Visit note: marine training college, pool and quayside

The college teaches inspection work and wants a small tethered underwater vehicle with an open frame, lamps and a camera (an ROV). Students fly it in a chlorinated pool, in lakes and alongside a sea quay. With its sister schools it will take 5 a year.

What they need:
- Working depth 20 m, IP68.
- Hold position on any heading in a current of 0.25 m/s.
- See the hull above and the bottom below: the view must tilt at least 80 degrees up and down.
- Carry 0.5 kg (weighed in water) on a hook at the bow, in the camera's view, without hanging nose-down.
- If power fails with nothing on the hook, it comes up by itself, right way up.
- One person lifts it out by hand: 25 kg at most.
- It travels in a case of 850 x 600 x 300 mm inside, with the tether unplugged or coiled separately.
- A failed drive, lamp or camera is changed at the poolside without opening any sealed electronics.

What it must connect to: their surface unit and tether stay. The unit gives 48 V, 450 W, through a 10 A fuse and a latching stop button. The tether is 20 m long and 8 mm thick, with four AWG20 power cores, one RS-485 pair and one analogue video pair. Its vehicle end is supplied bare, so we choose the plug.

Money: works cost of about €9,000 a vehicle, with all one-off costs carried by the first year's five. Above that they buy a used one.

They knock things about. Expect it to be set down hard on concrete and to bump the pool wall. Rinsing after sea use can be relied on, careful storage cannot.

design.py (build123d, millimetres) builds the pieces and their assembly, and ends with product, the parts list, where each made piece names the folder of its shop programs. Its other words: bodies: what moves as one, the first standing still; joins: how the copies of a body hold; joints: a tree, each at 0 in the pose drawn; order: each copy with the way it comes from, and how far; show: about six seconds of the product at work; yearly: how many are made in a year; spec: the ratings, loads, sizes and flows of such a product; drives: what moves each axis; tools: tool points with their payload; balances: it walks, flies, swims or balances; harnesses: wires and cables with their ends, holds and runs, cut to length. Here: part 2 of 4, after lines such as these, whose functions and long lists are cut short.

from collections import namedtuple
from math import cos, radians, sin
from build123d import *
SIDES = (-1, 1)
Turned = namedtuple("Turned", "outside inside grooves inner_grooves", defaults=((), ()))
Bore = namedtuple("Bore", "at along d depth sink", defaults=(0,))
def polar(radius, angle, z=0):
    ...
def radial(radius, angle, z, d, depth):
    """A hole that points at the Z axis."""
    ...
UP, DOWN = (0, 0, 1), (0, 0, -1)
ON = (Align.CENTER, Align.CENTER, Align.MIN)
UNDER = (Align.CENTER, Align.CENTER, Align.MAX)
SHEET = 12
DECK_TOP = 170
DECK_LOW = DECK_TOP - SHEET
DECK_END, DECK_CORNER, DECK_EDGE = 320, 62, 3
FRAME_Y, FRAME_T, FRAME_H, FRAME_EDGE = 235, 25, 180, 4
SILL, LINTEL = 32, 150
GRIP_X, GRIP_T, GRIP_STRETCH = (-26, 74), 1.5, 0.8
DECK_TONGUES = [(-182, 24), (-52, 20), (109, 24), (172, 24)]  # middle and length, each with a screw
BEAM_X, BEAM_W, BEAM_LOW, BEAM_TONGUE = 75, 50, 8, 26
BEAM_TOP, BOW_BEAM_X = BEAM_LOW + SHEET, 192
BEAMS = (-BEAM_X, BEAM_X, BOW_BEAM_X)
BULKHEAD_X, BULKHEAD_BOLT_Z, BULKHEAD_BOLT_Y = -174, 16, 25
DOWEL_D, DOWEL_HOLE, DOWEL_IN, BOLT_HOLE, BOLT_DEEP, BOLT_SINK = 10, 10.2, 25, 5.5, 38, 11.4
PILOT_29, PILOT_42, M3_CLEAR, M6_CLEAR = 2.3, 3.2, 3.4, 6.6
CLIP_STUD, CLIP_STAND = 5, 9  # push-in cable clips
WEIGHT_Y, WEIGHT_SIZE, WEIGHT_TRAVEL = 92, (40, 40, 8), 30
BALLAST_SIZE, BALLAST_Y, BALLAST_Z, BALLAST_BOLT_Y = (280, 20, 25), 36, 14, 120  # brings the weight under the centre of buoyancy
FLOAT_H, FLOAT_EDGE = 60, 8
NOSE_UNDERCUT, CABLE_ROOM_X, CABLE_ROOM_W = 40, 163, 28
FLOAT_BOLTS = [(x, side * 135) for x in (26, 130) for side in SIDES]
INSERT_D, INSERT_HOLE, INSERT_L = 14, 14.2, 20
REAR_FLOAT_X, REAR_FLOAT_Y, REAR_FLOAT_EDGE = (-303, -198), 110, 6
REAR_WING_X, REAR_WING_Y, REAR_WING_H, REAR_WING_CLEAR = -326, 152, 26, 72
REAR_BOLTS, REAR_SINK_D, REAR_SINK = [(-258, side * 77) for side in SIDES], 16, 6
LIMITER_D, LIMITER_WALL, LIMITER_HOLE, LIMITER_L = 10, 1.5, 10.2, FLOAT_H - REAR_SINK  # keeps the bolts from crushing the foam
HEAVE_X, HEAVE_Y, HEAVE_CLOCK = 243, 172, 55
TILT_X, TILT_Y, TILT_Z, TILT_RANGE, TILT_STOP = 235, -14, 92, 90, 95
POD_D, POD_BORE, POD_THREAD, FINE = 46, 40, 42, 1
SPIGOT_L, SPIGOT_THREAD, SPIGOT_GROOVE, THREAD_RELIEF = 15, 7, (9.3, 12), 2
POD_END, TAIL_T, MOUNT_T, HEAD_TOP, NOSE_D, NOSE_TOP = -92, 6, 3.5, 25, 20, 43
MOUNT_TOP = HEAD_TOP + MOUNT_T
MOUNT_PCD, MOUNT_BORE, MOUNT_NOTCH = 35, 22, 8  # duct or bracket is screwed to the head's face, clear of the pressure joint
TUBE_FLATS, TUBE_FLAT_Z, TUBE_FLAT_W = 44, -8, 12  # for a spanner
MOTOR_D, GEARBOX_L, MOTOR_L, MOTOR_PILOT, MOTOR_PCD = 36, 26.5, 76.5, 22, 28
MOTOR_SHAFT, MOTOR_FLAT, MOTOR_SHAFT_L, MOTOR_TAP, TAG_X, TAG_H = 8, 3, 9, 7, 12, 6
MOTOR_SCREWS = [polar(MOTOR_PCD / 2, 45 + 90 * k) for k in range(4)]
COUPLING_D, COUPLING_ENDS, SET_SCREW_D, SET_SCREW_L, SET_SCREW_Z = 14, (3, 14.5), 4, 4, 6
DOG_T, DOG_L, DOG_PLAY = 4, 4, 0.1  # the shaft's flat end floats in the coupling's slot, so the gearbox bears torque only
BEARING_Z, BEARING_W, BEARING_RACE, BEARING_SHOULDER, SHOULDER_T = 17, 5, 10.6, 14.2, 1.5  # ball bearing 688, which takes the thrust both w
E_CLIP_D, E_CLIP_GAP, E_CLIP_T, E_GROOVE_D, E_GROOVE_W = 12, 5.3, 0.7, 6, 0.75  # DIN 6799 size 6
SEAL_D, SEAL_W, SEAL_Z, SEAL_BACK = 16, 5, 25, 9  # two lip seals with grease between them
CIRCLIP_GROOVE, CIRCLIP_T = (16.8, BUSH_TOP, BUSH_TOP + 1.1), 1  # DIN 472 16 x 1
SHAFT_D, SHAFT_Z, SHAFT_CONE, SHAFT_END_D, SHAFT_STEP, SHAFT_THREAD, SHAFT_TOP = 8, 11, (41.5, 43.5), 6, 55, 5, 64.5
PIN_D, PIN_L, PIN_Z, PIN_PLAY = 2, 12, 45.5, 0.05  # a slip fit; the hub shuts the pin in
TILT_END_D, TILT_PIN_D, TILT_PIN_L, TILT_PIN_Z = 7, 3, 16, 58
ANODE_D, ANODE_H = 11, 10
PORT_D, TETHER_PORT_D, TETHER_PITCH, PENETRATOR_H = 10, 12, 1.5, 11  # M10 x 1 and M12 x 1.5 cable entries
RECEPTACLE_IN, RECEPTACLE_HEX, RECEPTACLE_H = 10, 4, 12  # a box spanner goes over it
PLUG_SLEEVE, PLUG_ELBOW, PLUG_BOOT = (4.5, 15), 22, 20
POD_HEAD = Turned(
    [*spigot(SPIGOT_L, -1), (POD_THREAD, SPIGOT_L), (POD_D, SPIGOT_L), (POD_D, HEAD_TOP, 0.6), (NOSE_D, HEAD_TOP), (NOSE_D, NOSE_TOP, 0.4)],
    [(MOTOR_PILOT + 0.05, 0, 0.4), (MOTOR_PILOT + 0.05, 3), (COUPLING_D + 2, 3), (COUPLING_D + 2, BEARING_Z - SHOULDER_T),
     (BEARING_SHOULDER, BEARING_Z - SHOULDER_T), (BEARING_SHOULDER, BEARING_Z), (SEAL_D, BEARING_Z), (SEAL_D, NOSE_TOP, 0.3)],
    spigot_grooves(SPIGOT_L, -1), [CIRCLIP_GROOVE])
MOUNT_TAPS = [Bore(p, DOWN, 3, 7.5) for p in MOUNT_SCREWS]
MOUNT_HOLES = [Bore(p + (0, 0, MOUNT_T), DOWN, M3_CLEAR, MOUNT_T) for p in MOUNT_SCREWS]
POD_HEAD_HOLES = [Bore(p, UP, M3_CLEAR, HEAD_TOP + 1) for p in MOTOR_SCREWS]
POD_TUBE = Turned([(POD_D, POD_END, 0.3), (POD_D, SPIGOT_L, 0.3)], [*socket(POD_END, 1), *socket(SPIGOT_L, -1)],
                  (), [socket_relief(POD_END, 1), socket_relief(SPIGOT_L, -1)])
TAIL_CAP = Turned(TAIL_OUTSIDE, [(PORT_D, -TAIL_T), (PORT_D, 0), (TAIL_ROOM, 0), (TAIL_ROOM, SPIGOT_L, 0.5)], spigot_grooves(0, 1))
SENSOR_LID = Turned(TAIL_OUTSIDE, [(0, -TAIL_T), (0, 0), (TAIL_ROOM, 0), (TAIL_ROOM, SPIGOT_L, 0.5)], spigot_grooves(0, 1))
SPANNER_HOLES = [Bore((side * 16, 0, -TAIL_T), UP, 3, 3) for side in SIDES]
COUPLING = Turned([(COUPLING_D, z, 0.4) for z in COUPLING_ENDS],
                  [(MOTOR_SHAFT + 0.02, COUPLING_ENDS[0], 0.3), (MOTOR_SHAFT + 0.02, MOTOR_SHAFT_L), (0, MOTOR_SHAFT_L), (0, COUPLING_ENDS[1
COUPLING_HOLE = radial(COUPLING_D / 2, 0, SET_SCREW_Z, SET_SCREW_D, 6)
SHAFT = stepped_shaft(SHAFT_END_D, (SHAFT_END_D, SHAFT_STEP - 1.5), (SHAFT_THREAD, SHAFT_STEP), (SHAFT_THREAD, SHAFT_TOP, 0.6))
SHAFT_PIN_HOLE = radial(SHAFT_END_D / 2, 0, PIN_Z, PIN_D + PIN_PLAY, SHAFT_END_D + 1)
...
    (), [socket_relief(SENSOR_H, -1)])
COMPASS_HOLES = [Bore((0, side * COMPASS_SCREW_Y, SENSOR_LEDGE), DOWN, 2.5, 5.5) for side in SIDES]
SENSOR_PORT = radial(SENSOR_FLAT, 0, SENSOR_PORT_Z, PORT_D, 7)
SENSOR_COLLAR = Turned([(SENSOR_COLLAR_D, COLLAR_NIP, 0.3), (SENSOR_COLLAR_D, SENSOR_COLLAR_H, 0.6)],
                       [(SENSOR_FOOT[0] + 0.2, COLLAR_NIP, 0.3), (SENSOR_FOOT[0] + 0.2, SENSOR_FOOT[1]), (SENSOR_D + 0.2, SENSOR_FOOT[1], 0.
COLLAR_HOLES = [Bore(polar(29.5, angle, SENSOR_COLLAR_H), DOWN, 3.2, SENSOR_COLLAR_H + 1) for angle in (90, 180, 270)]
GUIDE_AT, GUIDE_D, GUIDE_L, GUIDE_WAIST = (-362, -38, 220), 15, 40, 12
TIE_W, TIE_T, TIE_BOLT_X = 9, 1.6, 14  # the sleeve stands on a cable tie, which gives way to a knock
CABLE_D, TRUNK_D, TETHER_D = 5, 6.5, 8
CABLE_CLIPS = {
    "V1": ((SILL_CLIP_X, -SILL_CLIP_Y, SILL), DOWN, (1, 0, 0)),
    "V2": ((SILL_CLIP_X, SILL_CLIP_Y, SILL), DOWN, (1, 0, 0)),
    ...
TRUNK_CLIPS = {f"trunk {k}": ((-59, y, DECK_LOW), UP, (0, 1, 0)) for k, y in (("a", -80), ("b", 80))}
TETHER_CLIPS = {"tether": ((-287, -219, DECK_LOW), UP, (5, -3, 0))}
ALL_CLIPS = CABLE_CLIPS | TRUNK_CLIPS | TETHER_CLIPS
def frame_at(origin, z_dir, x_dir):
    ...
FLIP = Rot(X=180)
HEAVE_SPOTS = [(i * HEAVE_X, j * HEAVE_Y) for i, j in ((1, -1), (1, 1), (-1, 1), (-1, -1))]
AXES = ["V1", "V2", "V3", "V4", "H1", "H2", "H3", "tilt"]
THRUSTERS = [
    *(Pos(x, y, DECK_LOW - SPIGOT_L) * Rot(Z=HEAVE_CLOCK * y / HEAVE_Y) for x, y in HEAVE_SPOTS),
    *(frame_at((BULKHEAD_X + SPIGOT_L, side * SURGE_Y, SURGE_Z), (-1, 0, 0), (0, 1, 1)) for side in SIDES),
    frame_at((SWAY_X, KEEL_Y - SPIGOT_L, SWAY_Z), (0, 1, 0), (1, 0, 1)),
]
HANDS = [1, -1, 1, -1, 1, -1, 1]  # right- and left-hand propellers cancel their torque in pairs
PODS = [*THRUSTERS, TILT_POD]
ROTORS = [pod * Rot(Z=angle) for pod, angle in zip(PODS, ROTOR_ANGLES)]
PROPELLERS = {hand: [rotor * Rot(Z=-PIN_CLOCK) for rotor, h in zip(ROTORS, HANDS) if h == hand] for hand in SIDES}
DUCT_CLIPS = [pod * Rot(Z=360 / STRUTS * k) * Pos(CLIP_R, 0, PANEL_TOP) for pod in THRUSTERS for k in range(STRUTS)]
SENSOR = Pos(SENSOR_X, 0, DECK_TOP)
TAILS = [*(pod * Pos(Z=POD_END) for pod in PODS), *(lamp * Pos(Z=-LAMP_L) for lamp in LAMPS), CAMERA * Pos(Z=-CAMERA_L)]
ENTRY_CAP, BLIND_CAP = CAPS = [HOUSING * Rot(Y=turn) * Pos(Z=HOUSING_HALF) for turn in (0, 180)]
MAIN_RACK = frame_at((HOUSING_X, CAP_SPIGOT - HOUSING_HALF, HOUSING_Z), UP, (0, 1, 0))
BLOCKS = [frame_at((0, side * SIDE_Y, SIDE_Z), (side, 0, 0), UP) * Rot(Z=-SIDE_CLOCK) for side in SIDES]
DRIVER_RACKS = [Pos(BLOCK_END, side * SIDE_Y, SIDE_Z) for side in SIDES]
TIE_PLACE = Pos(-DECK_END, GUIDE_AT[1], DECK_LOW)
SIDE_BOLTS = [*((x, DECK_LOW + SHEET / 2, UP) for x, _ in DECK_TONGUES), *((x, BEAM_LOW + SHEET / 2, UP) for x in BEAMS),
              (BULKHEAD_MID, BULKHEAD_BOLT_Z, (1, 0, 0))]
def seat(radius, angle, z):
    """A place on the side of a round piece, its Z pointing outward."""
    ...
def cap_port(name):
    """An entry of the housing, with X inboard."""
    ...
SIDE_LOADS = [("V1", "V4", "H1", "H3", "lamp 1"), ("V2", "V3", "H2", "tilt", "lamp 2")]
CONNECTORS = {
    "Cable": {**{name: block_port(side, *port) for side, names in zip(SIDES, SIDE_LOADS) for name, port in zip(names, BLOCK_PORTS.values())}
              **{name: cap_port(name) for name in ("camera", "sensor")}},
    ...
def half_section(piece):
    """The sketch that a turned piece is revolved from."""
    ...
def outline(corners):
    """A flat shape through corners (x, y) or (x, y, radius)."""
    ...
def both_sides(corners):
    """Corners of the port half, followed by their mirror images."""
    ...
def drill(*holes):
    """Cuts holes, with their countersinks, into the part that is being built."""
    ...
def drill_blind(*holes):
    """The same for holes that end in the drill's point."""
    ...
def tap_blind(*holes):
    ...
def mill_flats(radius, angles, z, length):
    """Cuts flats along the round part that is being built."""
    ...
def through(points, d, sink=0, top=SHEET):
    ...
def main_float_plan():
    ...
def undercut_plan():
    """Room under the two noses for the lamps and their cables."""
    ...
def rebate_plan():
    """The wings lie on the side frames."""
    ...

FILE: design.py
def make_main_float():
    with BuildPart() as body:
        extrude(main_float_plan(), FLOAT_H)
        fillet(body.edges().group_by(Axis.Z)[-1], FLOAT_EDGE)
        extrude(undercut_plan(), NOSE_UNDERCUT, mode=Mode.SUBTRACT)
        extrude(rebate_plan(), FRAME_H - DECK_TOP, mode=Mode.SUBTRACT)
        drill(*(Bore((x, y, 0), UP, INSERT_HOLE, INSERT_L) for x, y in FLOAT_BOLTS))
    return body.part


def rear_block_plan():
    return outline(both_sides([(x, REAR_FLOAT_Y, 8) for x in REAR_FLOAT_X]))


def rear_float_plan():
    """The foot of the rear float, whose wings reach round behind the ducts."""
    with BuildSketch() as plan:
        add(outline(both_sides([(REAR_WING_X, REAR_WING_Y, 10), (-HEAVE_X - 20, REAR_WING_Y)])))
        with Locations(HEAVE_SPOTS[2:]):
            Circle(REAR_WING_CLEAR, mode=Mode.SUBTRACT)
        add(rear_block_plan())
        for side in SIDES:
            fillet(plan.vertices().sort_by_distance((-HEAVE_X - 35, side * REAR_FLOAT_Y, 0))[0], 12)
    return plan.sketch


def make_rear_float():
    with BuildPart() as body:
        extrude(rear_block_plan(), FLOAT_H)
        fillet(body.edges().group_by(Axis.Z)[-1], REAR_FLOAT_EDGE)
        extrude(rear_float_plan(), REAR_WING_H)
        with Locations([(x, y, FLOAT_H) for x, y in REAR_BOLTS]):
            CounterBoreHole(LIMITER_HOLE / 2, REAR_SINK_D / 2, REAR_SINK)
    return body.part


def make_float_sleeve():
    with BuildPart() as sleeve:
        Cylinder(LIMITER_D / 2, LIMITER_L, align=ON)
        Hole(LIMITER_D / 2 - LIMITER_WALL)
    return sleeve.part


# ================================================================ drive pod and thruster
def make_pod_head():
    with BuildPart() as head:
        revolve(half_section(POD_HEAD))
        drill(*POD_HEAD_HOLES)
        tap_blind(*MOUNT_TAPS)
    return head.part


def make_pod_tube():
    with BuildPart() as tube:
        revolve(half_section(POD_TUBE))
        mill_flats(TUBE_FLATS / 2, (0, 180), TUBE_FLAT_Z, TUBE_FLAT_W)
    return tube.part


def make_tail_cap():
    with BuildPart() as cap:
        revolve(half_section(TAIL_CAP))
        drill_blind(*SPANNER_HOLES)
    return cap.part


def make_coupling():
    with BuildPart() as coupling:
        revolve(half_section(COUPLING))
        with Locations((0, 0, COUPLING_ENDS[1])):
            Box(DOG_T + DOG_PLAY, COUPLING_D, DOG_L, align=UNDER, mode=Mode.SUBTRACT)
        drill(COUPLING_HOLE)
    return coupling.part


def dogged_shaft(piece, pin_hole):
    with BuildPart() as shaft:
        revolve(half_section(piece))
        mill_flats(DOG_T / 2, (0, 180), SHAFT_Z, 2 * DOG_L)
        drill(pin_hole)
    return shaft.part


def make_shaft():
    return dogged_shaft(SHAFT, SHAFT_PIN_HOLE)


def make_tilt_shaft():
    return dogged_shaft(TILT_SHAFT, TILT_PIN_HOLE)


def make_seal_spacer():
    with BuildPart() as spacer:
        revolve(half_section(SEAL_SPACER))
    return spacer.part


def make_sleeve_bearing():
    with BuildPart() as bush:
        revolve(half_section(SLEEVE_BEARING))
    return bush.part


def mount_opening():
    """Room for a pod's nose and the heads of its motor screws."""
    with BuildSketch() as opening:
        Circle(MOUNT_BORE / 2)
        with Locations(MOTOR_SCREWS):
            Circle(MOUNT_NOTCH / 2)
        fillet(opening.vertices().group_by(SortBy.DISTANCE)[0].filter_by(lambda v: abs(v.Y) > 1), 1)
    return opening.sketch


def make_duct():
    outer, inner, top = DUCT_D / 2, DUCT_BORE / 2, SPIGOT_L + DUCT_H
    pilot, collar, screw_z = POD_D / 2 + 0.15, POD_D / 2 + 3, PANEL_TOP + CLIP_HOLE_AT
    with BuildPart() as duct:
        with BuildSketch(Plane.XZ):  # both mouths flare, for thrust either way
            add(outline([(outer, SPIGOT_L, 0.8), (outer, top, 0.8), (outer - 2, top, 0.8), (inner, top - 6, 20),
                         (inner, SPIGOT_L + 6, 20), (outer - 2, SPIGOT_L, 0.8)]))
            add(outline([(pilot, SPIGOT_L, 0.8), (collar, SPIGOT_L, 1), (collar, MOUNT_TOP, 3.5), (MOUNT_BORE / 2 - 1, MOUNT_TOP),
                         (MOUNT_BORE / 2 - 1, HEAD_TOP), (pilot, HEAD_TOP)]))
        revolve()
        extrude(mount_opening(), MOUNT_TOP, mode=Mode.SUBTRACT)
        drill(*MOUNT_HOLES)
        strut = outline([(collar - 1.5, SPIGOT_L + 0.5), (outer - 1, SPIGOT_L + 1.5), (outer - 1, screw_z), (inner - 6, screw_z), (collar - 1.5, HEAD_TOP - 1.5)])
        for k in range(STRUTS):
            angle = 360 / STRUTS * k
            extrude(Rot(Z=angle) * (Plane.XZ * strut), STRUT_T / 2, both=True)
            with Locations(seat(outer - 1, angle, screw_z)):
                Cylinder(STRUT_T / 2 + 1, 10, align=UNDER)
            with Locations(seat(CLIP_R, angle, PANEL_TOP + CLIP_LEG / 2)):
                Box(CLIP_LEG + 0.6, CLIP_W + 2, 2, align=ON, mode=Mode.SUBTRACT)  # flat for the clip
            drill(radial(CLIP_R, angle, screw_z, PILOT_29, 9))
    return duct.part


def make_duct_clip():
    with BuildPart() as clip:
        section = outline([(0, 0, 2 * CLIP_T), (CLIP_LEG, 0), (CLIP_LEG, CLIP_T), (CLIP_T, CLIP_T, CLIP_T), (CLIP_T, CLIP_LEG), (0, CLIP_LEG)])
        extrude(Plane.XZ * section, CLIP_W / 2, both=True)
        fillet(clip.edges().filter_by(Axis.Z).group_by(Axis.X)[-1] + clip.edges().filter_by(Axis.X).group_by(Axis.Z)[-1], CLIP_CORNER)
        drill(Bore((CLIP_HOLE_AT, 0, 0), UP, CLIP_HOLE, CLIP_T), Bore((0, 0, CLIP_HOLE_AT), (1, 0, 0), CLIP_HOLE, CLIP_T))
    return clip.part


def slotted_hub(hand):
    with BuildPart() as hub:
        revolve(half_section(HUB))
        for k in range(BLADES):
            angle = 360 / BLADES * k
            with BuildSketch(Plane(polar(TANG_R, angle, BLADE_Z), polar(1, angle + 90), polar(1, angle))):
                SlotCenterToCenter(TANG_W, SLOT_W, rotation=hand * BLADE_ANGLE)
            extrude(amount=HUB_D / 2, mode=Mode.SUBTRACT)
        with BuildSketch(Plane.XY.offset(HUB_Z)):
            SlotCenterToCenter(PIN_L, PIN_SLOT, rotation=PIN_CLOCK)  # takes the drive pin
        extrude(amount=PIN_Z + PIN_D / 2 - HUB_Z, mode=Mode.SUBTRACT)
    return hub.part


def make_right_hub():
    return slotted_hub(1)


def make_left_hub():
    return slotted_hub(-1)


def blade_plan():
    other_edge = [(x, -y) for x, y in BLADE_EDGE]
    with BuildSketch() as plan:
        with BuildLine():
            Polyline(other_edge[0], (TANG_R, -TANG_W / 2), (TANG_R, TANG_W / 2), BLADE_EDGE[0])
            ThreePointArc(*BLADE_EDGE)
            ThreePointArc(BLADE_EDGE[-1], (BLADE_TIP, 0), other_edge[-1])
            ThreePointArc(*other_edge)
        make_face()
    return plan.sketch


def make_right_blade():
    with BuildPart() as blade:
        extrude(blade_plan(), 10, both=True)
        with BuildSketch(Plane((0, 0, 0), polar(1, ROLL_SKEW), polar(1, ROLL_SKEW - 90))):
            with BuildLine():
                flat = Line((-10, 0), (ROLL_FROM, 0))
                roll = JernArc(flat @ 1, (1, 0), ROLL_R, -ROLL_ANGLE)
                PolarLine(roll @ 1, 15, -ROLL_ANGLE)
            trace(line_width=BLADE_T)
        extrude(amount=BLADE_TIP + 10, both=True, mode=Mode.INTERSECT)
    return blade.part


def make_left_blade():
    return mirror(make_right_blade(), Plane.XZ)


# ================================================================ pressure housings
def make_housing_tube():
    with BuildPart() as tube:
        revolve(half_section(HOUSING_TUBE))
        drill(*HOUSING_TUBE_HOLES)
    return tube.part


def make_entry_cap():
    with BuildPart() as cap:
        revolve(half_section(CAP))
        mill_flats(CAP_FLAT, CAP_PORTS.values(), CAP_PORT_Z, CAP_L + 1)
        mill_flats(CAP_FLAT, PRY_ANGLES, 0, 2 * PRY_W)
        drill(*CAP_PORT_HOLES)
        tap_blind(*CAP_SCREW_HOLES, *CAP_TRAY_HOLES)
    return cap.part


def make_blind_cap():
    with BuildPart() as cap:
        revolve(half_section(STOUT_CAP))
        mill_flats(CAP_FLAT, [CAP_PORTS["vent"]], CAP_PORT_Z, CAP_L + 1)
        mill_flats(CAP_FLAT, PRY_ANGLES, 0, 2 * PRY_W)
        tap_blind(*GRIP_HOLES, *CAP_SCREW_HOLES)
    return cap.part


def make_junction_block():
    with BuildPart() as block:
        revolve(half_section(BLOCK))
        mill_flats(BLOCK_FLAT, BLOCK_FACES.values(), 0, 2 * BLOCK_HALF + 1)
        drill(*BLOCK_PORT_HOLES)
        tap_blind(*BLOCK_LATCH_HOLES, *BLOCK_TRAY_HOLES)
    return block.part


def latch_plan():
    """The L slot of a can, seen from outside: X along the can. The open leg lies on the middle, so that its walls follow the screw."""
    with BuildSketch() as plan:
        SlotCenterPoint((0, -polar(SIDE_D / 2, LATCH_TURN).Y / 2), (0, 0), LATCH_W)
        SlotCenterPoint((-LATCH_Z * 0.75, 0), (0, 0), LATCH_W)
    return plan.sketch


def make_side_can():
    with BuildPart() as can:
        revolve(half_section(SIDE_CAN))
        for angle in (0, 180):
            extrude(seat(SIDE_D / 2, angle, LATCH_Z) * latch_plan(), -6, mode=Mode.SUBTRACT)
    return can.part


MAIN_TRAY_HOLES = [(x, y, STANDOFF_D) for x, y in standoff_places(CONTROLLER_SIZE)]


def make_main_tray():
    """A shelf with a flange that is screwed to the cap."""
    tray = MAIN_TRAY
    low, half = tray.top - TRAY_T, tray.width / 2
    with BuildPart() as shelf:
        section = outline([(0, tray.foot), (TRAY_T, tray.foot), (TRAY_T, low, TRAY_BEND), (tray.length, low),
                           (tray.length, tray.top), (0, tray.top, TRAY_BEND + TRAY_T)])
        extrude(Plane.XZ * section, half, both=True)
        for side in SIDES:  # the flange follows the bore
            corner = outline([(side * half, low - TRAY_BEND), (side * tray.toe, tray.foot), (side * half, tray.foot)])
            extrude(Plane.YZ * corner, TRAY_T, mode=Mode.SUBTRACT)
        fillet(shelf.edges().filter_by(Axis.Z).group_by(Axis.X)[-1], TRAY_CORNER)
        drill(*(Bore((0, side * tray.screw[0], tray.screw[1]), (1, 0, 0), M3_CLEAR, TRAY_T) for side in SIDES))
        drill(*(Bore((x, y, low), UP, d, TRAY_T) for x, y, d in MAIN_TRAY_HOLES))
    return shelf.part


def segment(length, top):
    """A tray of a side cylinder, along X from the block's face."""
    below = (Align.MIN, Align.CENTER, Align.MAX)
    with BuildPart() as tray:
        with BuildSketch(Plane.YZ):
            Circle(SEGMENT_D / 2)
        extrude(amount=length)
        split(bisect_by=Plane.XY.offset(top), keep=Keep.BOTTOM)
        with Locations((SEGMENT_FOOT, 0, CHANNEL_TOP)):
            Box(length, CHANNEL_W, SEGMENT_D, align=below, mode=Mode.SUBTRACT)
            Box(CROSS_GROOVE, SEGMENT_D, SEGMENT_D, align=below, mode=Mode.SUBTRACT)
        drill(*SEGMENT_HOLES)
    return tray.part


def make_side_tray():
    with BuildPart() as tray:
        add(segment(SIDE_TRAY_L, DRIVER_Z))
        with BuildSketch(Plane.XY.offset(SEGMENT_TOP)):  # six lands are left for the board
            Rectangle(SIDE_TRAY_L, SEGMENT_D, align=(Align.MIN, Align.CENTER))
            with Locations(standoff_places(DRIVER_SIZE)):
                Rectangle(2 * BOARD_INSET, 2 * BOARD_INSET, mode=Mode.SUBTRACT)
        extrude(amount=DRIVER_Z - SEGMENT_TOP, mode=Mode.SUBTRACT)
        tap_blind(*DRIVER_TAPS)
    return tray.part


def make_converter_tray():
    with BuildPart() as tray:
        add(segment(CONVERTER_TRAY_L, SEGMENT_TOP))
        tap_blind(*BRICK_TAPS)
    return tray.part


def bare_board(size):
    with BuildPart() as board:
        Box(*size, BOARD_T, align=(Align.MIN, Align.CENTER, Align.MIN))
        drill(*through(board_holes(size), 3.2, top=BOARD_T))
    return board.part


def make_controller_board():
    return bare_board(CONTROLLER_SIZE)


def make_driver_board():
    return bare_board(DRIVER_SIZE)


def make_led_board():
    with BuildPart() as board:
        Cylinder(OPTIC_BOARD_D / 2, BOARD_T, align=ON)
        with GridLocations(2 * OPTIC_SCREW_R, 0, 2, 1):
            Hole(2.7 / 2)
    return board.part


# ================================================================ saddles: Z along the can's axis, Y up
def band_loop(d, grow=0):
    """The line that a hose clamp takes round a can and under the bridge of its saddle."""
    big, small = d / 2 + grow, 0.35 * d + grow
    drop = big - small + BRIDGE
    lean = (big - small) / drop
    wide = (1 - lean ** 2) ** 0.5
    upper = [(side * big * wide, -big * lean) for side in SIDES]
    lower = [(side * small * wide, -drop - small * lean) for side in SIDES]
    with BuildSketch() as loop:
        with BuildLine():
            ThreePointArc(upper[0], (0, big), upper[1])
            Line(upper[1], lower[1])
            ThreePointArc(lower[1], (0, -drop - small), lower[0])
            Line(lower[0], upper[0])
        make_face()
    return loop.sketch


def band_tunnel(d):
    with BuildSketch() as bridge:
        add(band_loop(d))
        Rectangle(0.45 * d, 2 * d, mode=Mode.INTERSECT)
    with BuildSketch() as tunnel:
        add(band_loop(d, 2))
        add(bridge.sketch, mode=Mode.SUBTRACT)
    return tunnel.sketch


def saddle(d, half, holes):
    with BuildPart() as block:
        extrude(outline([*half, *((-x, *rest) for x, *rest in half[::-1])]), SADDLE_L / 2, both=True)
        Cylinder(d / 2, SADDLE_L, mode=Mode.SUBTRACT)
        extrude(band_tunnel(d), BAND_W / 2 + 0.5, both=True, mode=Mode.SUBTRACT)
        drill(*holes)
    return block.part


def make_side_saddle():
    base = BEAM_TOP - SIDE_Z
    return saddle(SIDE_D, [(26, base), (26, -19, 1)], [Bore((y, base, x), (0, 1, 0), PILOT_42, 14.5) for x, y in SIDE_SADDLE_SCREWS])


def make_housing_saddle():
    top = DECK_LOW - HOUSING_Z
    half = [(24, -HOUSING_D / 2 - 11, 12), (49, top - EAR_T, 4), (HOUSING_EAR + 7, top - EAR_T, 2), (HOUSING_EAR + 7, top)]
    return saddle(HOUSING_D, half, [Bore((side * HOUSING_EAR, top, 0), (0, -1, 0), PILOT_42, EAR_T) for side in SIDES])


def make_lamp_saddle():
    top = DECK_LOW - LAMP_Z
    half = [(LAMP_EAR + 7, top - EAR_T, 2), (LAMP_EAR + 7, top), (LAMP_SLOT / 2 - 0.3, top), (LAMP_SLOT / 2 - 0.3, -4, 1.5)]
    return saddle(LAMP_D, half, [Bore((side * LAMP_EAR, top, 0), (0, -1, 0), PILOT_42, EAR_T) for side in SIDES])


# ================================================================ lamps, camera and bow fittings
def make_lamp_body():
    with BuildPart() as body:
        revolve(half_section(LAMP_BODY))
        drill(*OPTIC_HOLES)
    return body.part

def make_camera_body():
    with BuildPart() as body:
        revolve(half_section(CAMERA_BODY))
        drill(*OPTIC_HOLES)
    return body.part


def make_bezel():
    with BuildPart() as bezel:
        revolve(half_section(BEZEL))
    return bezel.part


def make_window():
    with BuildPart() as window:
        Cylinder(WINDOW_D / 2, WINDOW_T, align=ON)
    return window.part


def make_reflector():
    with BuildPart() as reflector:
        revolve(half_section(REFLECTOR))
    return reflector.part


def make_camera_clamp():
    """A slit ring round the camera; its hub, along X, is pinned to the tilt shaft."""
    with BuildPart() as ring:
        Cylinder(LAMP_D / 2 + RING_WALL, RING_W)
        with Locations(seat(RING_HUB_END, 0, 0)):
            Cylinder(RING_HUB / 2 - 1, RING_HUB_END - LAMP_D / 2 + 1, align=UNDER)
        with BuildSketch(Plane.YZ.offset(RING_HUB_END)):
            with Locations([Rot(Z=side * TILT_STOP) * Pos(HORN_L / 2, side * (STOP_D + HORN_W) / 2) for side in SIDES]):
                RectangleRounded(HORN_L, HORN_W, 1)
        extrude(amount=-HORN_W)
        with Locations((0, -RING_LUG + 2, 0)):
            Box(18, 12, 12)
        Cylinder(LAMP_D / 2 + 0.05, RING_W, mode=Mode.SUBTRACT)
        with Locations((0, -RING_LUG + 2, 0)):
            Box(RING_SLIT, 18, RING_W, mode=Mode.SUBTRACT)
        drill_blind(*RING_FITS)
        drill(Bore((-9, -RING_LUG, 0), (1, 0, 0), 3.2, 9), Bore((9, -RING_LUG, 0), (-1, 0, 0), PILOT_29, 9))
    return ring.part


def bracket_plan():
    with BuildSketch() as plan:
        add(outline(BRACKET_OUTLINE))
        add(outline(BRACKET_WINDOW), mode=Mode.SUBTRACT)
    return plan.sketch


def make_tilt_bracket():
    with BuildPart() as bracket:
        extrude(Pos(Z=MOUNT_TOP) * bracket_plan(), -BRACKET_T)
        chamfer(bracket.faces().sort_by(Axis.Z)[-1].edges(), BRACKET_EDGE)
        with Locations((0, 0, HEAD_TOP)):
            Cylinder(BRACKET_RECESS / 2, BRACKET_T, align=UNDER, mode=Mode.SUBTRACT)
        extrude(mount_opening(), MOUNT_TOP, mode=Mode.SUBTRACT)
        drill(*BRACKET_HOLES, STOP_HOLE)
        tap_blind(*BRACKET_TAPS)
    return bracket.part


def arm_plan():
    return outline([(x - PROBE_X, y - PROBE_Y, *radius) for x, y, *radius in ARM_OUTLINE])


def make_probe_arm():
    with BuildPart() as arm:
        extrude(arm_plan(), BRACKET_T / 2, both=True)
        chamfer(arm.faces().sort_by(Axis.Z)[-1].edges(), BRACKET_EDGE)
        tap_blind(*ARM_HOLES)
    return arm.part


def make_probe():
    with BuildPart() as probe:
        revolve(half_section(PROBE))
        drill_blind(*PROBE_HOLES)
    return probe.part


def make_hook():
    near, far = HOOK_AT
    top = HOOK_FOOT + HOOK_LEG
    with BuildPart() as hook:
        with BuildLine(Plane.XZ):
            Line((HOOK_FOOT, near), (top, near))
            ThreePointArc((top, near), (top + (far - near) / 2, (near + far) / 2), (top, far))
            Line((top, far), (HOOK_FOOT, far))
        with BuildSketch(Plane((HOOK_FOOT, 0, near), z_dir=(1, 0, 0))):
            Circle(HOOK_D / 2)
        sweep()
    return hook.part


def make_sensor_pod():
    with BuildPart() as pod:
        revolve(half_section(SENSOR_POD))
        drill(radial(SENSOR_D / 2, 0, SENSOR_PORT_Z, SENSOR_SPOT, SENSOR_D / 2 - SENSOR_FLAT), SENSOR_PORT)
        tap_blind(*COMPASS_HOLES)
    return pod.part


def make_sensor_lid():
    with BuildPart() as lid:
        revolve(half_section(SENSOR_LID))
        drill_blind(*SPANNER_HOLES)
    return lid.part


def make_sensor_collar():
    with BuildPart() as collar:
        revolve(half_section(SENSOR_COLLAR))
        drill(*COLLAR_HOLES)
    return collar.part


def make_tether_guide():
    with BuildPart() as guide:
        revolve(half_section(Turned([(GUIDE_D, end * GUIDE_L / 2, 2) for end in SIDES], [(TETHER_D + 0.2, end * GUIDE_L / 2) for end in SIDES],
                                    [(GUIDE_WAIST, -TIE_W / 2 - 0.2, TIE_W / 2 + 0.2)])))
    return guide.part


# ================================================================ bought parts
def hexagon(across_flats, z=0):
    with BuildSketch(Plane.XY.offset(z)) as shape:
        RegularPolygon(across_flats / 2, 6, major_radius=False)
    return shape.sketch


def make_gearmotor(gearbox=GEARBOX_L, can=MOTOR_D - 0.2):
    with BuildPart() as motor:
        Cylinder(MOTOR_D / 2, gearbox, align=UNDER)
        Cylinder(can / 2, MOTOR_L, align=UNDER)
        fillet(motor.edges().group_by(Axis.Z)[0], 1)
        Cylinder(MOTOR_PILOT / 2, 2.5, align=ON)
        if gearbox == GEARBOX_L:
            with Locations((0, 0, -MOTOR_L)):
                Cylinder(5.5, 2, align=UNDER)  # rear bearing
                with GridLocations(2 * TAG_X, 0, 2, 1):
                    Box(0.5, 3.2, TAG_H, align=UNDER)  # solder tags
        drill(*(Bore(p, DOWN, 3, MOTOR_TAP) for p in MOTOR_SCREWS), Bore((0, 0, 2.5), DOWN, MOTOR_SHAFT + 0.1, MOTOR_TAP + 2.5))
    return motor.part


def make_motor_output():
    with BuildPart() as shaft:
        with Locations((0, 0, -MOTOR_TAP)):
            Cylinder(MOTOR_SHAFT / 2, MOTOR_SHAFT_L + MOTOR_TAP, align=ON)
        chamfer(shaft.edges().group_by(Axis.Z)[-1], 0.4)
        with Locations((MOTOR_FLAT, 0, MOTOR_SHAFT_L)):
            Box(2, MOTOR_SHAFT, MOTOR_SHAFT_L - COUPLING_ENDS[0], align=(Align.MIN, Align.CENTER, Align.MAX), mode=Mode.SUBTRACT)
    return shaft.part


def make_ball_bearing():
    """Outer ring and shields."""
    with BuildPart() as ring:
        revolve(half_section(Turned([(SEAL_D, z, 0.2) for z in (0, BEARING_W)],
                                    [(BEARING_SHOULDER, 0), (BEARING_SHOULDER, 0.3), (BEARING_RACE + 0.1, 0.3), (BEARING_RACE + 0.1, BEARING_W - 0.3),
                                     (BEARING_SHOULDER, BEARING_W - 0.3), (BEARING_SHOULDER, BEARING_W)])))
    return ring.part


def make_shaft_clip():
    with BuildPart() as clip:
        with BuildSketch():
            Circle(E_CLIP_D / 2)
            Circle(E_GROOVE_D / 2, mode=Mode.SUBTRACT)
            Rectangle(E_CLIP_D, E_CLIP_GAP, align=(Align.MIN, Align.CENTER), mode=Mode.SUBTRACT)
        extrude(amount=E_CLIP_T)
    return clip.part


def make_lip_seal():
    shaft, bore = SHAFT_D / 2, SEAL_D / 2
    with BuildPart() as seal:
        revolve(Plane.XZ * outline([(shaft + 1.1, 0), (bore - 0.4, 0), (bore, 0.5), (bore, SEAL_W - 0.5), (bore - 0.4, SEAL_W), (bore - 1.4, SEAL_W),
                                    (bore - 1.4, 1.4), (shaft + 1.8, 1.4), (shaft + 1.8, SEAL_W - 0.4), (shaft + 1, SEAL_W - 0.4), (shaft, 3.6)]))
    return seal.part


def make_circlip():
    outer = CIRCLIP_GROOVE[0] / 2
    lugs = [polar(outer - 2, 270 + 36 * side) for side in SIDES]
    with BuildPart() as ring:
        with BuildSketch():
            Circle(outer)
            with Locations((0, -0.4)):
                Circle(outer - 1.6, mode=Mode.SUBTRACT)
            with Locations(lugs):
                Circle(1.8)
                Circle(0.85, mode=Mode.SUBTRACT)
            Rectangle(4.2, 2 * outer, align=(Align.CENTER, Align.MAX), mode=Mode.SUBTRACT)
        extrude(amount=CIRCLIP_T)
    return ring.part


def make_o_ring(bore, cord):
    with BuildPart() as ring:
        Torus((bore + cord) / 2, cord / 2)
    return ring.part


def make_penetrator():
    with BuildPart() as gland:
        Cylinder(PORT_D / 2 + 0.5, PENETRATOR_H, align=ON)
        fillet(gland.edges().group_by(Axis.Z)[-1], 1.5)
        extrude(hexagon(PORT_D + 4), 5)
        Cylinder(PORT_D / 2, TAIL_T, align=UNDER)
        Hole(CABLE_D / 2 + 0.05)
    return gland.part


def make_receptacle(thread=PORT_D):
    with BuildPart() as shell:
        Cylinder(thread / 2 + 1, RECEPTACLE_H, align=ON)
        chamfer(shell.edges().group_by(Axis.Z)[-1], 0.5)
        extrude(hexagon(thread + 3), RECEPTACLE_HEX)
        Cylinder(thread / 2, RECEPTACLE_IN, align=UNDER)
        drill(Bore((0, 0, RECEPTACLE_H), DOWN, thread - 1, 7))
    return shell.part


def make_plug(cable, thread=PORT_D, heading=(1, 0, 0)):
    """A moulded body with its boot, and a fluted locking sleeve that turns on it; drawn as one"""
    low, high = PLUG_SLEEVE
    body, sleeve = thread / 2 + 1, thread / 2 + 3
    with BuildPart() as plug:
        with Locations((0, 0, high)):
            Cylinder(body, PLUG_ELBOW + body - high, align=ON)
        fillet(plug.edges().group_by(Axis.Z)[-1], 0.8)
        with BuildSketch(Plane.XY.offset(low)):
            Circle(sleeve)
            with PolarLocations(sleeve + 1, 8):
                Circle(1.6, mode=Mode.SUBTRACT)
        extrude(amount=high - low)
        with Locations(Plane((0, 0, PLUG_ELBOW), z_dir=heading)):
            Cone(body - 1, cable / 2 + 1, PLUG_BOOT, align=ON)
        drill(Bore((0, 0, low), UP, 2 * body, RECEPTACLE_H - low))
    return plug.part


def make_vent_plug():
    with BuildPart() as plug:
        Cylinder(7, 3, align=ON)
        chamfer(plug.edges().group_by(Axis.Z)[-1], 0.5)
        Cylinder(PORT_D / 2, 8, align=UNDER)
        extrude(hexagon(5, 3), -5, mode=Mode.SUBTRACT)
    return plug.part


def make_depth_sensor():
    with BuildPart() as sensor:
        Cylinder(8, 22, align=ON)
        chamfer(sensor.edges().group_by(Axis.Z)[-1], 1.5)
        extrude(hexagon(17, 3), 6)
        Cylinder(5, 42, align=ON)
        extrude(hexagon(10, 42), 6)
        Cylinder(PORT_D / 2, 5, align=UNDER)
        drill(Bore((0, 0, 48), DOWN, 3, 10))
    return sensor.part


def make_compass_module():
    with BuildPart() as module:
        with BuildSketch():
            RectangleRounded(11, 2 * COMPASS_SCREW_Y + 4.4, 3.5)
        extrude(amount=BOARD_T)
        Box(5, 7, BOARD_T + 1.2, align=ON)
        with GridLocations(0, 2 * COMPASS_SCREW_Y, 1, 2):
            Hole(2.7 / 2)
    return module.part


def make_camera_module():
    with BuildPart() as module:
        Cylinder(OPTIC_BOARD_D / 2, BOARD_T, align=ON)
        Box(16, 16, 9, align=ON)
        Cylinder(7, WELL_DEEP - 1, align=ON)  # M12 lens
        drill(Bore((0, 0, WELL_DEEP - 1), DOWN, 8, 1))
        with GridLocations(2 * OPTIC_SCREW_R, 0, 2, 1):
            Hole(2.7 / 2)
    return module.part


def make_converter():
    with BuildPart() as brick:
        Box(*BRICK_SIZE, align=ON)
        fillet(brick.edges().filter_by(Axis.Z), 2)
        with GridLocations(*BRICK_PINS, 2, 2):
            Cylinder(0.75, BRICK_SIZE[2] + BRICK_PIN_H, align=ON)
        with GridLocations(*BRICK_HOLES, 2, 2):
            Hole(3.2 / 2)
    return brick.part


def make_thermal_pad():
    with BuildPart() as pad:
        Box(*PAD_SIZE, align=ON)
    return pad.part


def make_leak_probe():
    with BuildPart() as probe:
        Box(*LEAK_SIZE, align=(Align.MAX, Align.CENTER, Align.CENTER))
        fillet(probe.edges().filter_by(Axis.X), 1)
    return probe.part


def make_hose_clamp(d, worm_angle):
    with BuildPart() as clamp:
        extrude(band_loop(d, BAND_T), BAND_W / 2, both=True)
        worm = Plane(polar(d / 2 + 4, worm_angle), UP, polar(1, worm_angle + 90))
        with BuildSketch(worm):
            RectangleRounded(BAND_W + 1, 8, 3)
            offset(amount=-BAND_T, mode=Mode.SUBTRACT)
            Circle(2.7)
        extrude(amount=7, both=True)
        extrude(worm * hexagon(7, 7), 4.5)
        extrude(band_loop(d), BAND_W, both=True, mode=Mode.SUBTRACT)
    return clamp.part


def make_cable_clip(cable):
    with BuildPart() as clip:
        core, tip = 1.7, CLIP_STUD / 2 + 0.05  # the barbs are 6 across when free, and are drawn as the hole bends them
        barbs = [point for z in (1, 3, 5, 7) for point in ((core, z), (tip, z), (tip, z + 0.8))]
        revolve(Plane.XZ * outline([(0, 0), (core, 0), *barbs, (core, 9), (0, 9)]))
        Cylinder(4, CLIP_STAND - cable / 2 - 0.5, align=UNDER)
        with Locations(Plane((0, 0, -CLIP_STAND), z_dir=(1, 0, 0))):
            Cylinder(cable / 2 + 1.5, 7)  # its latch is drawn shut
            Cylinder(cable / 2 + 0.05, 10, mode=Mode.SUBTRACT)
    return clip.part


def make_tether_grip():
    with BuildPart() as grip:
        with BuildSketch():
            with Locations((0, GRIP_OFFSET / 2 - 3)):
                RectangleRounded(GRIP_PITCH + 12, GRIP_OFFSET + 7, 3)
        extrude(amount=GRIP_TAB)
        with GridLocations(GRIP_PITCH, 0, 2, 1):
            Hole(5.3 / 2)
        with Locations(Plane((0, GRIP_OFFSET, GRIP_D / 2 + 0.5), z_dir=(1, 0, 0))):
            Cylinder(GRIP_D / 2, GRIP_L)
            Cylinder(TETHER_D / 2 + 0.05, GRIP_L, mode=Mode.SUBTRACT)
    return grip.part


def make_guide_tie():
    eye = Vector(GUIDE_AT[0] + DECK_END, GUIDE_AT[2] - DECK_LOW)
    with BuildPart() as tie:
        with BuildSketch(Plane.XZ):
            with BuildLine():
                tail = FilletPolyline((TIE_BOLT_X + 10, -TIE_T / 2), (-10, -TIE_T / 2), eye, radius=15)
            trace(line_width=TIE_T)
            with Locations(eye):
                Circle(GUIDE_WAIST / 2 + TIE_T)
            with Locations(eye - (tail % 1) * (GUIDE_D / 2 + 3)):
                Circle(3.5)  # its head
            with Locations(eye):
                Circle(GUIDE_WAIST / 2, mode=Mode.SUBTRACT)
        extrude(amount=TIE_W / 2, both=True)
        drill(Bore((TIE_BOLT_X, 0, 0), DOWN, 4.2, TIE_T))
    return tie.part


def make_hand_grip():
    with BuildPart() as tape:
        with BuildSketch(Plane.YZ):
            RectangleRounded(FRAME_T + 2 * GRIP_T, FRAME_H - LINTEL + 2 * GRIP_T, FRAME_EDGE + GRIP_T)
            RectangleRounded(FRAME_T - GRIP_STRETCH, FRAME_H - LINTEL - GRIP_STRETCH, FRAME_EDGE - GRIP_STRETCH / 2, mode=Mode.SUBTRACT)
        extrude(amount=GRIP_X[1] - GRIP_X[0])
    return tape.part


def make_cross_dowel():
    with BuildPart() as dowel:
        Cylinder(DOWEL_D / 2, SHEET, rotation=(0, 90, 0))
        Hole(2.5)
        with Locations((SHEET / 2, 0, 0)):
            Box(3, 1.5, DOWEL_D, mode=Mode.SUBTRACT)
    return dowel.part


def make_sleeve(d, bore, length):
    """Washers, standoffs, inserts, pins and the inner rings of bearings."""
    with BuildPart() as sleeve:
        Cylinder(d / 2, length, align=ON)
        if bore:
            Hole(bore / 2)
    return sleeve.part


def make_spring_pin():
    with BuildPart() as pin:
        add(make_sleeve(TILT_PIN_D, TILT_PIN_D - 1.2, TILT_PIN_L))
        Box(TILT_PIN_D, 0.3, TILT_PIN_L, align=(Align.MIN, Align.CENTER, Align.MIN), mode=Mode.SUBTRACT)
    return pin.part


CAP_HEADS = {2.5: (4.5, 2), 3: (5.5, 2.5), 5: (8.5, 4), 6: (10, 5)}  # ISO 4762: head and key


def make_cap_screw(d, length, washer=0):
    head, key = CAP_HEADS[d]
    with BuildPart() as screw:
        Cylinder(head / 2, d + washer, align=ON)
        Cylinder(d / 2, length - washer, align=UNDER)
        if washer:
            Cylinder(head / 2 + 0.7, washer, align=ON)
        extrude(hexagon(key, d + washer), -0.55 * d, mode=Mode.SUBTRACT)
    return screw.part


def make_round_head_screw(d, length, head, height, pointed=False):
    with BuildPart() as screw:
        Cylinder(head / 2, height, align=ON)
        fillet(screw.edges().group_by(Axis.Z)[-1], (0.5 if pointed else 0.8) * height)
        Cylinder(d / 2, length, align=UNDER)
        if pointed:
            chamfer(screw.edges().group_by(Axis.Z)[0], 0.38 * d)
        extrude(hexagon(0.62 * d, height), -0.6 * height, mode=Mode.SUBTRACT)
    return screw.part


def make_countersunk_screw(d, length, head):
    with BuildPart() as screw:
        Cone(d / 2, head / 2, (head - d) / 2, align=UNDER)
        Cylinder(d / 2, length, align=UNDER)
        extrude(hexagon(0.6 * d), -0.4 * d, mode=Mode.SUBTRACT)
    return screw.part


def make_set_screw():
    with BuildPart() as screw:
        Cylinder(SET_SCREW_D / 2, SET_SCREW_L, align=UNDER)
        extrude(hexagon(SET_SCREW_D / 2), -1.5, mode=Mode.SUBTRACT)
    return screw.part


def make_locknut(d, across_flats, body, height):
    with BuildPart() as nut:
        Cylinder(0.47 * across_flats, height, align=ON)
        fillet(nut.edges().group_by(Axis.Z)[-1], 0.7)
        extrude(hexagon(across_flats), body)
        Hole(d / 2)
    return nut.part


def make_propeller_nut():
    with BuildPart() as nut:
        Cylinder(ANODE_D / 2 - 0.2, ANODE_H, align=ON)
        fillet(nut.edges().group_by(Axis.Z)[-1], 3.5)
        extrude(hexagon(ANODE_D), ANODE_H / 2)
        drill(Bore((0, 0, 0), UP, SHAFT_THREAD, ANODE_H - 1.2))
    return nut.part


# ================================================================ assembly
SUNK = (BOLT_SINK - 11.2) / 2  # an ISO 10642 M5 head lies this far under the face
WEIGHTS = [Pos(end * BEAM_X, side * WEIGHT_Y, BEAM_TOP) for end in SIDES for side in SIDES]
BALLAST = frame_at((BULKHEAD_X - SHEET, BALLAST_Y, BALLAST_Z), (-1, 0, 0), (0, 1, 0))
BALLAST_SEATS = [BALLAST * Pos(X=side * BALLAST_BOLT_Y) for side in SIDES]
STANDOFFS = [MAIN_RACK * Pos(x, y, CONTROLLER_Z - STANDOFF_H) for x, y in standoff_places(CONTROLLER_SIZE)]
BOARD_SEATS = [*(post * Pos(Z=STANDOFF_H) for post in STANDOFFS), *(rack * Pos(hole.at) for rack in DRIVER_RACKS for hole in DRIVER_TAPS)]
LEAK_PROBES = [MAIN_RACK * Pos(TRAY_T + LEAK_SIZE[0], 0, MAIN_TRAY.foot + LEAK_SIZE[2] / 2),
               *(rack * Pos(SIDE_TRAY_L - 16, 0, CHANNEL_TOP - LEAK_SIZE[2] / 2) for rack in DRIVER_RACKS)]
RING_Z = sum(SPIGOT_GROOVE) / 2
DEPTH_SENSOR = SENSOR * seat(SENSOR_FLAT, 0, SENSOR_PORT_Z)
TETHER_GRIP = Pos((BLIND_CAP * Pos(0, CAP_FLAT, CAP_PORT_Z)).position)
TIE_BOLT = TIE_PLACE * Pos(X=TIE_BOLT_X)
DUCT_SCREW_SEATS = [clip * seat(CLIP_T, 0, CLIP_HOLE_AT) for clip in DUCT_CLIPS]
CAP_SCREW_SEATS = [cap * seat(HOUSING_D / 2, angle, CAP_SCREW_Z) for cap in CAPS for angle in CAP_SCREW_ANGLES]
CANS = [block * Rot(X=90 - 90 * side * end) * Pos(Z=BLOCK_HALF) * Rot(Z=-LATCH_TURN) for end in (1, -1) for side, block in zip(SIDES, BLOCKS)]
CAN_SCREW_SEATS = [can * seat(SIDE_D / 2, angle + LATCH_TURN, LATCH_Z) for can in CANS for angle in (0, 180)]
TAIL_PORTS = [tail * Pos(Z=-TAIL_T) * FLIP for tail in TAILS]
Mate = namedtuple("Mate", "receptacle plug place")
MATES = {name: Mate(f"{kind} receptacle-{k}", f"{kind} plug-{k}", place) for kind, ports in CONNECTORS.items() for k, (name, place) in enumerate(ports.items(), 1)}


def copies(piece, places):
    return [place * piece for place in places]


def blade_places(hand):
    """The backs of the blades face the pod: about 20 N for diving and running ahead, 14 N the other way."""
    return [hub * Rot(Z=360 / BLADES * k) * Pos(Z=BLADE_Z) * Rot(X=180 + hand * BLADE_ANGLE) for hub in PROPELLERS[hand] for k in range(BLADES)]


def way(place, direction=UP):
    """A direction of a place, in the vehicle's frame."""
    return [round(v, 5) for v in (place * Pos(direction)).position - place.position]


def spot(place, x=0, y=0, z=0):
    return [round(v, 3) for v in (place * Pos(x, y, z)).position]


def batch(name, n, size=1):
    """The names of the n-th set of so many copies."""
    return [f"{name}-{(n - 1) * size + k + 1}" for k in range(size)]


def put(names, direction, travel=30):
    return {"put": [names] if isinstance(names, str) else names, "from": list(direction), "travel": travel}


def put_each(name, n, size, seats, travel=15):
    """A step for each copy of a set, along its own axis."""
    return [put(copy, way(seats[(n - 1) * size + k]), travel) for k, copy in enumerate(batch(name, n, size))]


def propeller_pieces(n):
    """Hub and blades of the n-th thruster."""
    hand = HANDS[n - 1]
    name, number = "Right" if hand > 0 else "Left", HANDS[:n].count(hand)
    return [f"{name} hub-{number}", *batch(f"{name} blade", number, BLADES)]


def motor_pieces(n):
    return [f"Thruster motor-{n}", f"Thruster motor output-{n}"] if n <= len(THRUSTERS) else ["Tilt motor-1", "Tilt motor output-1"]


def sized(name, n):
    """The copy in the n-th pod of a piece that the tilt drive has in a size of its own."""
    return f"{name}-{n}" if n <= len(THRUSTERS) else f"Tilt {name.lower()}-1"


def rotor_pieces(n):
    return [motor_pieces(n)[1], f"Coupling-{n}", f"Set screw-{n}", sized("Shaft", n), f"Bearing ring-{n}", *batch("Shaft clip", n, 2), sized("Drive pin", n)]


def tail_steps(n):
    """The penetrator stays slack on its cable until the cap is screwed home"""
    back = way(TAILS[n - 1], DOWN)
    return [{"group": f"tail {n}", "steps": [{"put": [f"Tail cap-{n}"]}, put(f"Tail O-ring-{n}", way(TAILS[n - 1])), put(f"Tail penetrator-{n}", back)]},
            put(f"@tail {n}", back)]


def pod_steps(n):
    """A drive pod, closed and tested on the bench. Tube and tail wait on the cable while its cores are soldered to the motor."""
    ahead, back, beside = way(PODS[n - 1]), way(PODS[n - 1], DOWN), way(ROTORS[n - 1], AFT)
    inner_clip, outer_clip = batch("Shaft clip", n, 2)
    spindle = [{"put": [sized("Shaft", n)]}, put(inner_clip, beside, 12), put([f"Ball bearing-{n}", f"Bearing ring-{n}"], ahead, 50), put(outer_clip, beside, 12)]
    return [
        {"put": motor_pieces(n)}, put(f"Coupling-{n}", ahead), put(f"Set screw-{n}", way(ROTORS[n - 1], FORE)),
        {"group": f"head {n}", "steps": [
            {"put": [f"Pod head-{n}"]}, {"group": f"spindle {n}", "steps": spindle}, put(f"@spindle {n}", ahead, 35), put(f"Seal spacer-{n}", ahead, 45),
            *(put(seal, ahead, 45) for seal in batch("Lip seal", n, 2)), put(f"Sleeve bearing-{n}", ahead), put(f"Circlip-{n}", ahead), put(f"Head O-ring-{n}", back)]},
        put(f"@head {n}", ahead), put(batch("Motor screw", n, 4), ahead, 45), put(f"Pod tube-{n}", back, 110), *tail_steps(n)]


def mount_steps(n, mount):
    return [put(mount, way(PODS[n - 1]), 55), put(batch("Mount screw", n, 4), way(PODS[n - 1]))]


def thruster_steps(n):
    pod, (hub, *blades) = PODS[n - 1], propeller_pieces(n)
    ahead = way(pod)
    brazing = [put(blade, way(ROTORS[n - 1], polar(1, 360 / BLADES * k - PIN_CLOCK)), 10) for k, blade in enumerate(blades)]
    return [
        {"group": AXES[n - 1], "steps": [
            *pod_steps(n), put(f"Drive pin-{n}", way(ROTORS[n - 1], FORE), 15), *mount_steps(n, f"Duct-{n}"),
            {"group": f"propeller {n}", "steps": [{"put": [hub]}, *brazing]}, put(f"@propeller {n}", ahead), put(f"Propeller nut-{n}", ahead),
            *put_each("Duct clip", n, STRUTS, DUCT_SCREW_SEATS), *put_each("Duct screw", n, STRUTS, DUCT_SCREW_SEATS)]},
        put(f"@{AXES[n - 1]}", ahead, 145), put(batch("Clip screw", n, STRUTS), ahead, 12)]


def optic_steps(n, body, *contents):
    """A lamp or the camera: its board, what lies over that, window, bezel and tail."""
    return [{"put": [body]}, put(contents[0], FORE), put(batch("Optic screw", n, 2), FORE), *(put(piece, FORE) for piece in contents[1:]),
            put(f"Window O-ring-{n}", FORE), put(f"Window-{n}", FORE), put(f"Bezel-{n}", FORE), *tail_steps(len(PODS) + n)]


def mate_steps(part, names, travel=12):
    """Receptacles are screwed in, or plugs pushed on and locked."""
    return [put(getattr(MATES[name], part), way(MATES[name].place), travel) for name in names]


def can_steps(n, out):
    """A can goes over its two screws and is turned home."""
    return [*put_each("Can screw", n, 2, CAN_SCREW_SEATS),
            put(f"Side can-{n}", out, CAN_L) | {"turn": {"at": spot(CANS[n - 1]), "axis": list(out), "angle": LATCH_TURN}}]


def cylinder_steps(n):
    """A junction block with its driver and its converter."""
    return [
        {"put": [f"Junction block-{n}"]}, *mate_steps("receptacle", [*SIDE_LOADS[n - 1], f"side {n}"]),
        *(put(ring, direction) for k, direction in ((n, FORE), (n + 2, AFT)) for ring in batch("Can O-ring", k, 2)),
        {"group": f"driver {n}", "steps": [{"put": [f"Side tray-{n}"]}, put(f"Thermal pad-{n}", UP), put(f"Driver board-{n}", UP), put(batch("Board screw", n + 1, 6), UP)]},
        put(f"@driver {n}", FORE), put(batch("Foot screw", n, 2), FORE, 15), put(f"Leak probe-{n + 1}", DOWN),
        {"group": f"converter {n}", "steps": [{"put": [f"Converter tray-{n}"]}, put(f"Converter-{n}", UP), put(batch("Converter screw", n, 4), UP)]},
        put(f"@converter {n}", AFT), put(batch("Foot screw", n + 2, 2), AFT, 15), *can_steps(n + 2, AFT), *can_steps(n, FORE), put(f"Vent plug-{n + 1}", UP)]


def numbered(name, *numbers):
    return [f"{name}-{n}" for n in numbers]


FORE, AFT, PORT, STARBOARD = (1, 0, 0), (-1, 0, 0), (0, 1, 0), (0, -1, 0)
CLIP_COPIES = {name: f"{kind}-{k + 1}" for kind, clips in (("Cable clip", CABLE_CLIPS), ("Trunk clip", TRUNK_CLIPS), ("Tether clip", TETHER_CLIPS))
               for k, name in enumerate(clips)}
CLIP_HOSTS = dict.fromkeys(ALL_CLIPS, "Deck-1") | {"V1": "Starboard frame-1", "V4": "Starboard frame-1", "V2": "Port frame-1", "V3": "Port frame-1",
                                                   "tilt": "Beam-3", "camera c": "Keel-1"}
DOWEL_HOSTS = [*["Deck-1"] * len(DECK_TONGUES), *batch("Beam", 1, len(BEAMS)), "Bulkhead-1"] * 2 + ["Keel-1"] * 3 + ["Bulkhead-1"] * 2


def clips_on(host):
    return [CLIP_COPIES[name] for name, piece in CLIP_HOSTS.items() if piece == host]


def dowels_in(*hosts):
    return [f"Cross dowel-{k}" for k, piece in enumerate(DOWEL_HOSTS, 1) if piece in hosts]


# Each unit is closed and tested on the bench, and the plugs go on last. To be opened, a cylinder is unplugged and unclamped and comes out
# through the side frame's window; the housing lifts out upward.
ORDER = [
    {"put": ["Deck-1"]}, put(dowels_in("Deck-1"), UP), put(clips_on("Deck-1"), DOWN),
    put(batch("Housing saddle", 1, 2) + batch("Lamp saddle", 1, 2), DOWN), put(batch("Saddle screw", 1, 8), UP),
    {"group": "keel", "steps": [
        {"put": ["Keel-1"]}, put(dowels_in("Keel-1"), PORT), put(clips_on("Keel-1"), FORE),
        put(batch("Beam", 1, 2), DOWN), put(batch("Panel screw", 1, 2), DOWN, 50), put(dowels_in("Beam-1", "Beam-2"), UP),
        *thruster_steps(7), put(batch("Side saddle", 1, 4), UP), put(batch("Beam screw", 1, 8), DOWN),
        put(batch("Trim weight", 1, 2), AFT, 60), put(batch("Trim weight", 2, 2), FORE, 60),
        put(batch("Weight washer", 1, 4), DOWN), put(batch("Weight bolt", 1, 4), DOWN, 40), put(batch("Weight nut", 1, 4), UP)]},
    put("@keel", DOWN), put("Panel screw-3", UP, 50),
    put("Bulkhead-1", DOWN), put(dowels_in("Bulkhead-1"), AFT), put(numbered("Panel screw", 4, 5), UP, 50),
    put("Ballast bar-1", AFT), put(batch("Weight washer", 3, 2), FORE), put(batch("Ballast bolt", 1, 2), FORE, 50), put(batch("Weight nut", 3, 2), AFT),
    *thruster_steps(5), *thruster_steps(6),
    put("Starboard frame-1", STARBOARD), put("Beam-3", PORT), put(dowels_in("Beam-3"), UP), put(batch("Frame screw", 1, len(SIDE_BOLTS)), STARBOARD, 65),

    put("Port frame-1", PORT), put(batch("Frame screw", 2, len(SIDE_BOLTS)), PORT, 65),
    *(put(clips_on(host), UP, 12) for host in ("Starboard frame-1", "Port frame-1", "Beam-3")),
    {"group": "tilt unit", "steps": [
        *pod_steps(8), {"group": "bracket", "steps": [{"put": ["Tilt bracket-1"]}, put("Stop pin-1", STARBOARD)]}, *mount_steps(8, "@bracket"),
        put("Camera clamp-1", STARBOARD), put("Tilt drive pin-1", FORE),
        {"group": "camera", "steps": optic_steps(3, "Camera body-1", "Camera module-1")}, put("@camera", FORE, 60), put("Clamp screw-1", STARBOARD),
        put("Probe arm-1", FORE), put(batch("Arm screw", 1, 2), PORT),
        {"group": "probe", "steps": [{"put": ["Probe-1"]}, put("Hook-1", UP)]}, put("@probe", FORE)]},
    put("@tilt unit", DOWN), put(batch("Bracket screw", 1, 2), UP),
    {"group": "sensor pod", "steps": [
        {"put": ["Sensor pod-1"]}, put("Sensor collar-1", UP, 50), put("Signal penetrator-1", DOWN),
        put("Compass module-1", UP, 40), put(batch("Compass screw", 1, 2), UP, 40), put("Depth sensor-1", FORE),
        {"group": "sensor lid", "steps": [{"put": ["Sensor lid-1"]}, put("Tail O-ring-12", DOWN)]}, put("@sensor lid", UP)]},
    put("@sensor pod", UP), put(batch("Collar screw", 1, 3), UP),
    *(step for n in (1, 2) for step in (
        {"group": f"lamp {n}", "steps": optic_steps(n, f"Lamp body-{n}", f"LED board-{n}", f"Reflector-{n}")}, put(f"@lamp {n}", UP, 50))),
    {"put": batch("Lamp clamp", 1, 2), "in_place": "threaded"},
    *(step for n in (1, 2, 3, 4) for step in thruster_steps(n)),
    {"group": "housing", "steps": [
        {"put": ["Entry cap-1"]}, *mate_steps("receptacle", [name for name in CAP_PORTS if name in MATES]), *(put(ring, PORT) for ring in batch("Housing O-ring", 1, 2)),
        {"group": "controller", "steps": [{"put": ["Main tray-1"]}, put(batch("Standoff", 1, 6), DOWN), put("Leak probe-1", PORT),
                                          put("Controller board-1", UP), put(batch("Board screw", 1, 6), UP)]},
        put("@controller", PORT), put(batch("Tray screw", 1, 2), PORT, 12), put("Housing tube-1", PORT, 230), *put_each("Housing screw", 1, 3, CAP_SCREW_SEATS),
        {"group": "blind cap", "steps": [{"put": ["Blind cap-1"]}, *(put(ring, STARBOARD) for ring in batch("Housing O-ring", 2, 2))]},
        put("@blind cap", PORT), *put_each("Housing screw", 2, 3, CAP_SCREW_SEATS), put("Vent plug-1", UP)]},
    put("@housing", UP, 80), {"put": batch("Housing clamp", 1, 2), "in_place": "threaded"},
    *(step for n, out in ((1, STARBOARD), (2, PORT)) for step in (
        {"group": f"cylinder {n}", "steps": cylinder_steps(n)}, {"put": [f"@cylinder {n}"], "path": [[0, 0, 16], [120 * v for v in out]]},
        {"put": batch("Side clamp", n, 2), "in_place": "threaded"})),
    {"group": "guide", "steps": [{"put": ["Tether guide-1"]}, {"put": ["Guide tie-1"], "in_place": "tied"}]},
    put("@guide", AFT), put("Guide screw-1", UP), put("Guide washer-1", DOWN, 10), put("Guide nut-1", DOWN, 10),
    put("Tether grip-1", UP), put(batch("Grip screw", 1, 2), UP),
    *mate_steps("plug", ["camera", "sensor", "trunk 1"]), *mate_steps("plug", [*SIDE_LOADS[0], *SIDE_LOADS[1], "side 1", "side 2", "trunk 2"], 28),
    {"put": ["Tether plug-1"], "path": [way(cap_port("tether"), (0, 0, 12)), [0, 0, -20]]},
    {"put": batch("Hand grip", 1, 2), "in_place": "wound"},
    {"group": "main float", "steps": [{"put": ["Main float-1"]}, put(batch("Float insert", 1, 4), DOWN)]},
    put("@main float", UP, 70), put(batch("Float washer", 1, 4), DOWN, 5), put(batch("Float screw", 1, 4), DOWN),
    {"group": "rear float", "steps": [{"put": ["Rear float-1"]}, put(batch("Float sleeve", 1, 2), DOWN, 60)]},
    put("@rear float", UP, 70), put(batch("Float washer", 3, 2), UP), put(batch("Float bolt", 1, 2), UP, 90),
    put(batch("Float washer", 4, 2), DOWN, 15), put(batch("Float nut", 1, 2), DOWN, 15),
]

# ================================================================ wiring
# Rails  48 V 9.4 A: from the surface unit, whose 10 A fuse and latching stop button cut all drives; tether to controller J1.
#        20 m of tether leave 42 V at that current; the controller reads its shunt and holds the thrusters within it.
#        48 V, up to 5.9 A a side: controller F1, J2 and F2, J3, fused at 8 A; a trunk to each converter.
#        24 V 15 A a side: converter; feed to driver J1. Starboard takes 9.6 A at rated thrust, and 12 A with all four bridges at their limit.
#        Driver D2 clamps this rail when the thrusters brake.
#        12 V 0.5 A: controller U3, fused at 1 A by F3, for the camera. 5 V: a regulator on each board.
# Loads  Thrusters, 2.3 A each, measured and limited to 2.9 A: bridges U1 to U4; V1, V4, H1 and H3 on the starboard driver, V2, V3 and H2 to port.
#        Tilt motor, 0.15 A and limited to 0.3 A, and its potentiometer: port driver U9 and J8. Lamps, 0.67 A: U8 and J6 of each driver.
#        Camera: controller J7. Compass and depth sensor: controller J8. Leak probes: J9 of each board. Each has the cable of its own name.
# Cores  net, size, colour and amps.
BUS_PAIR = [("BUS_A", "AWG26", "white", 0.05), ("BUS_B", "AWG26", "blue", 0.05)]
LINK_PAIR = [("LINK_A", "AWG28", "white", 0.05), ("LINK_B", "AWG28", "blue", 0.05)]
VIDEO_PAIR = [("VIDEO_P", "AWG28", "yellow", 0.02), ("VIDEO_N", "AWG28", "green", 0.02)]
POT_CORES = [("+5V", "AWG26", "orange", 0.01), ("POT", "AWG26", "yellow", 0.01), ("GND", "AWG26", "brown", 0.01)]
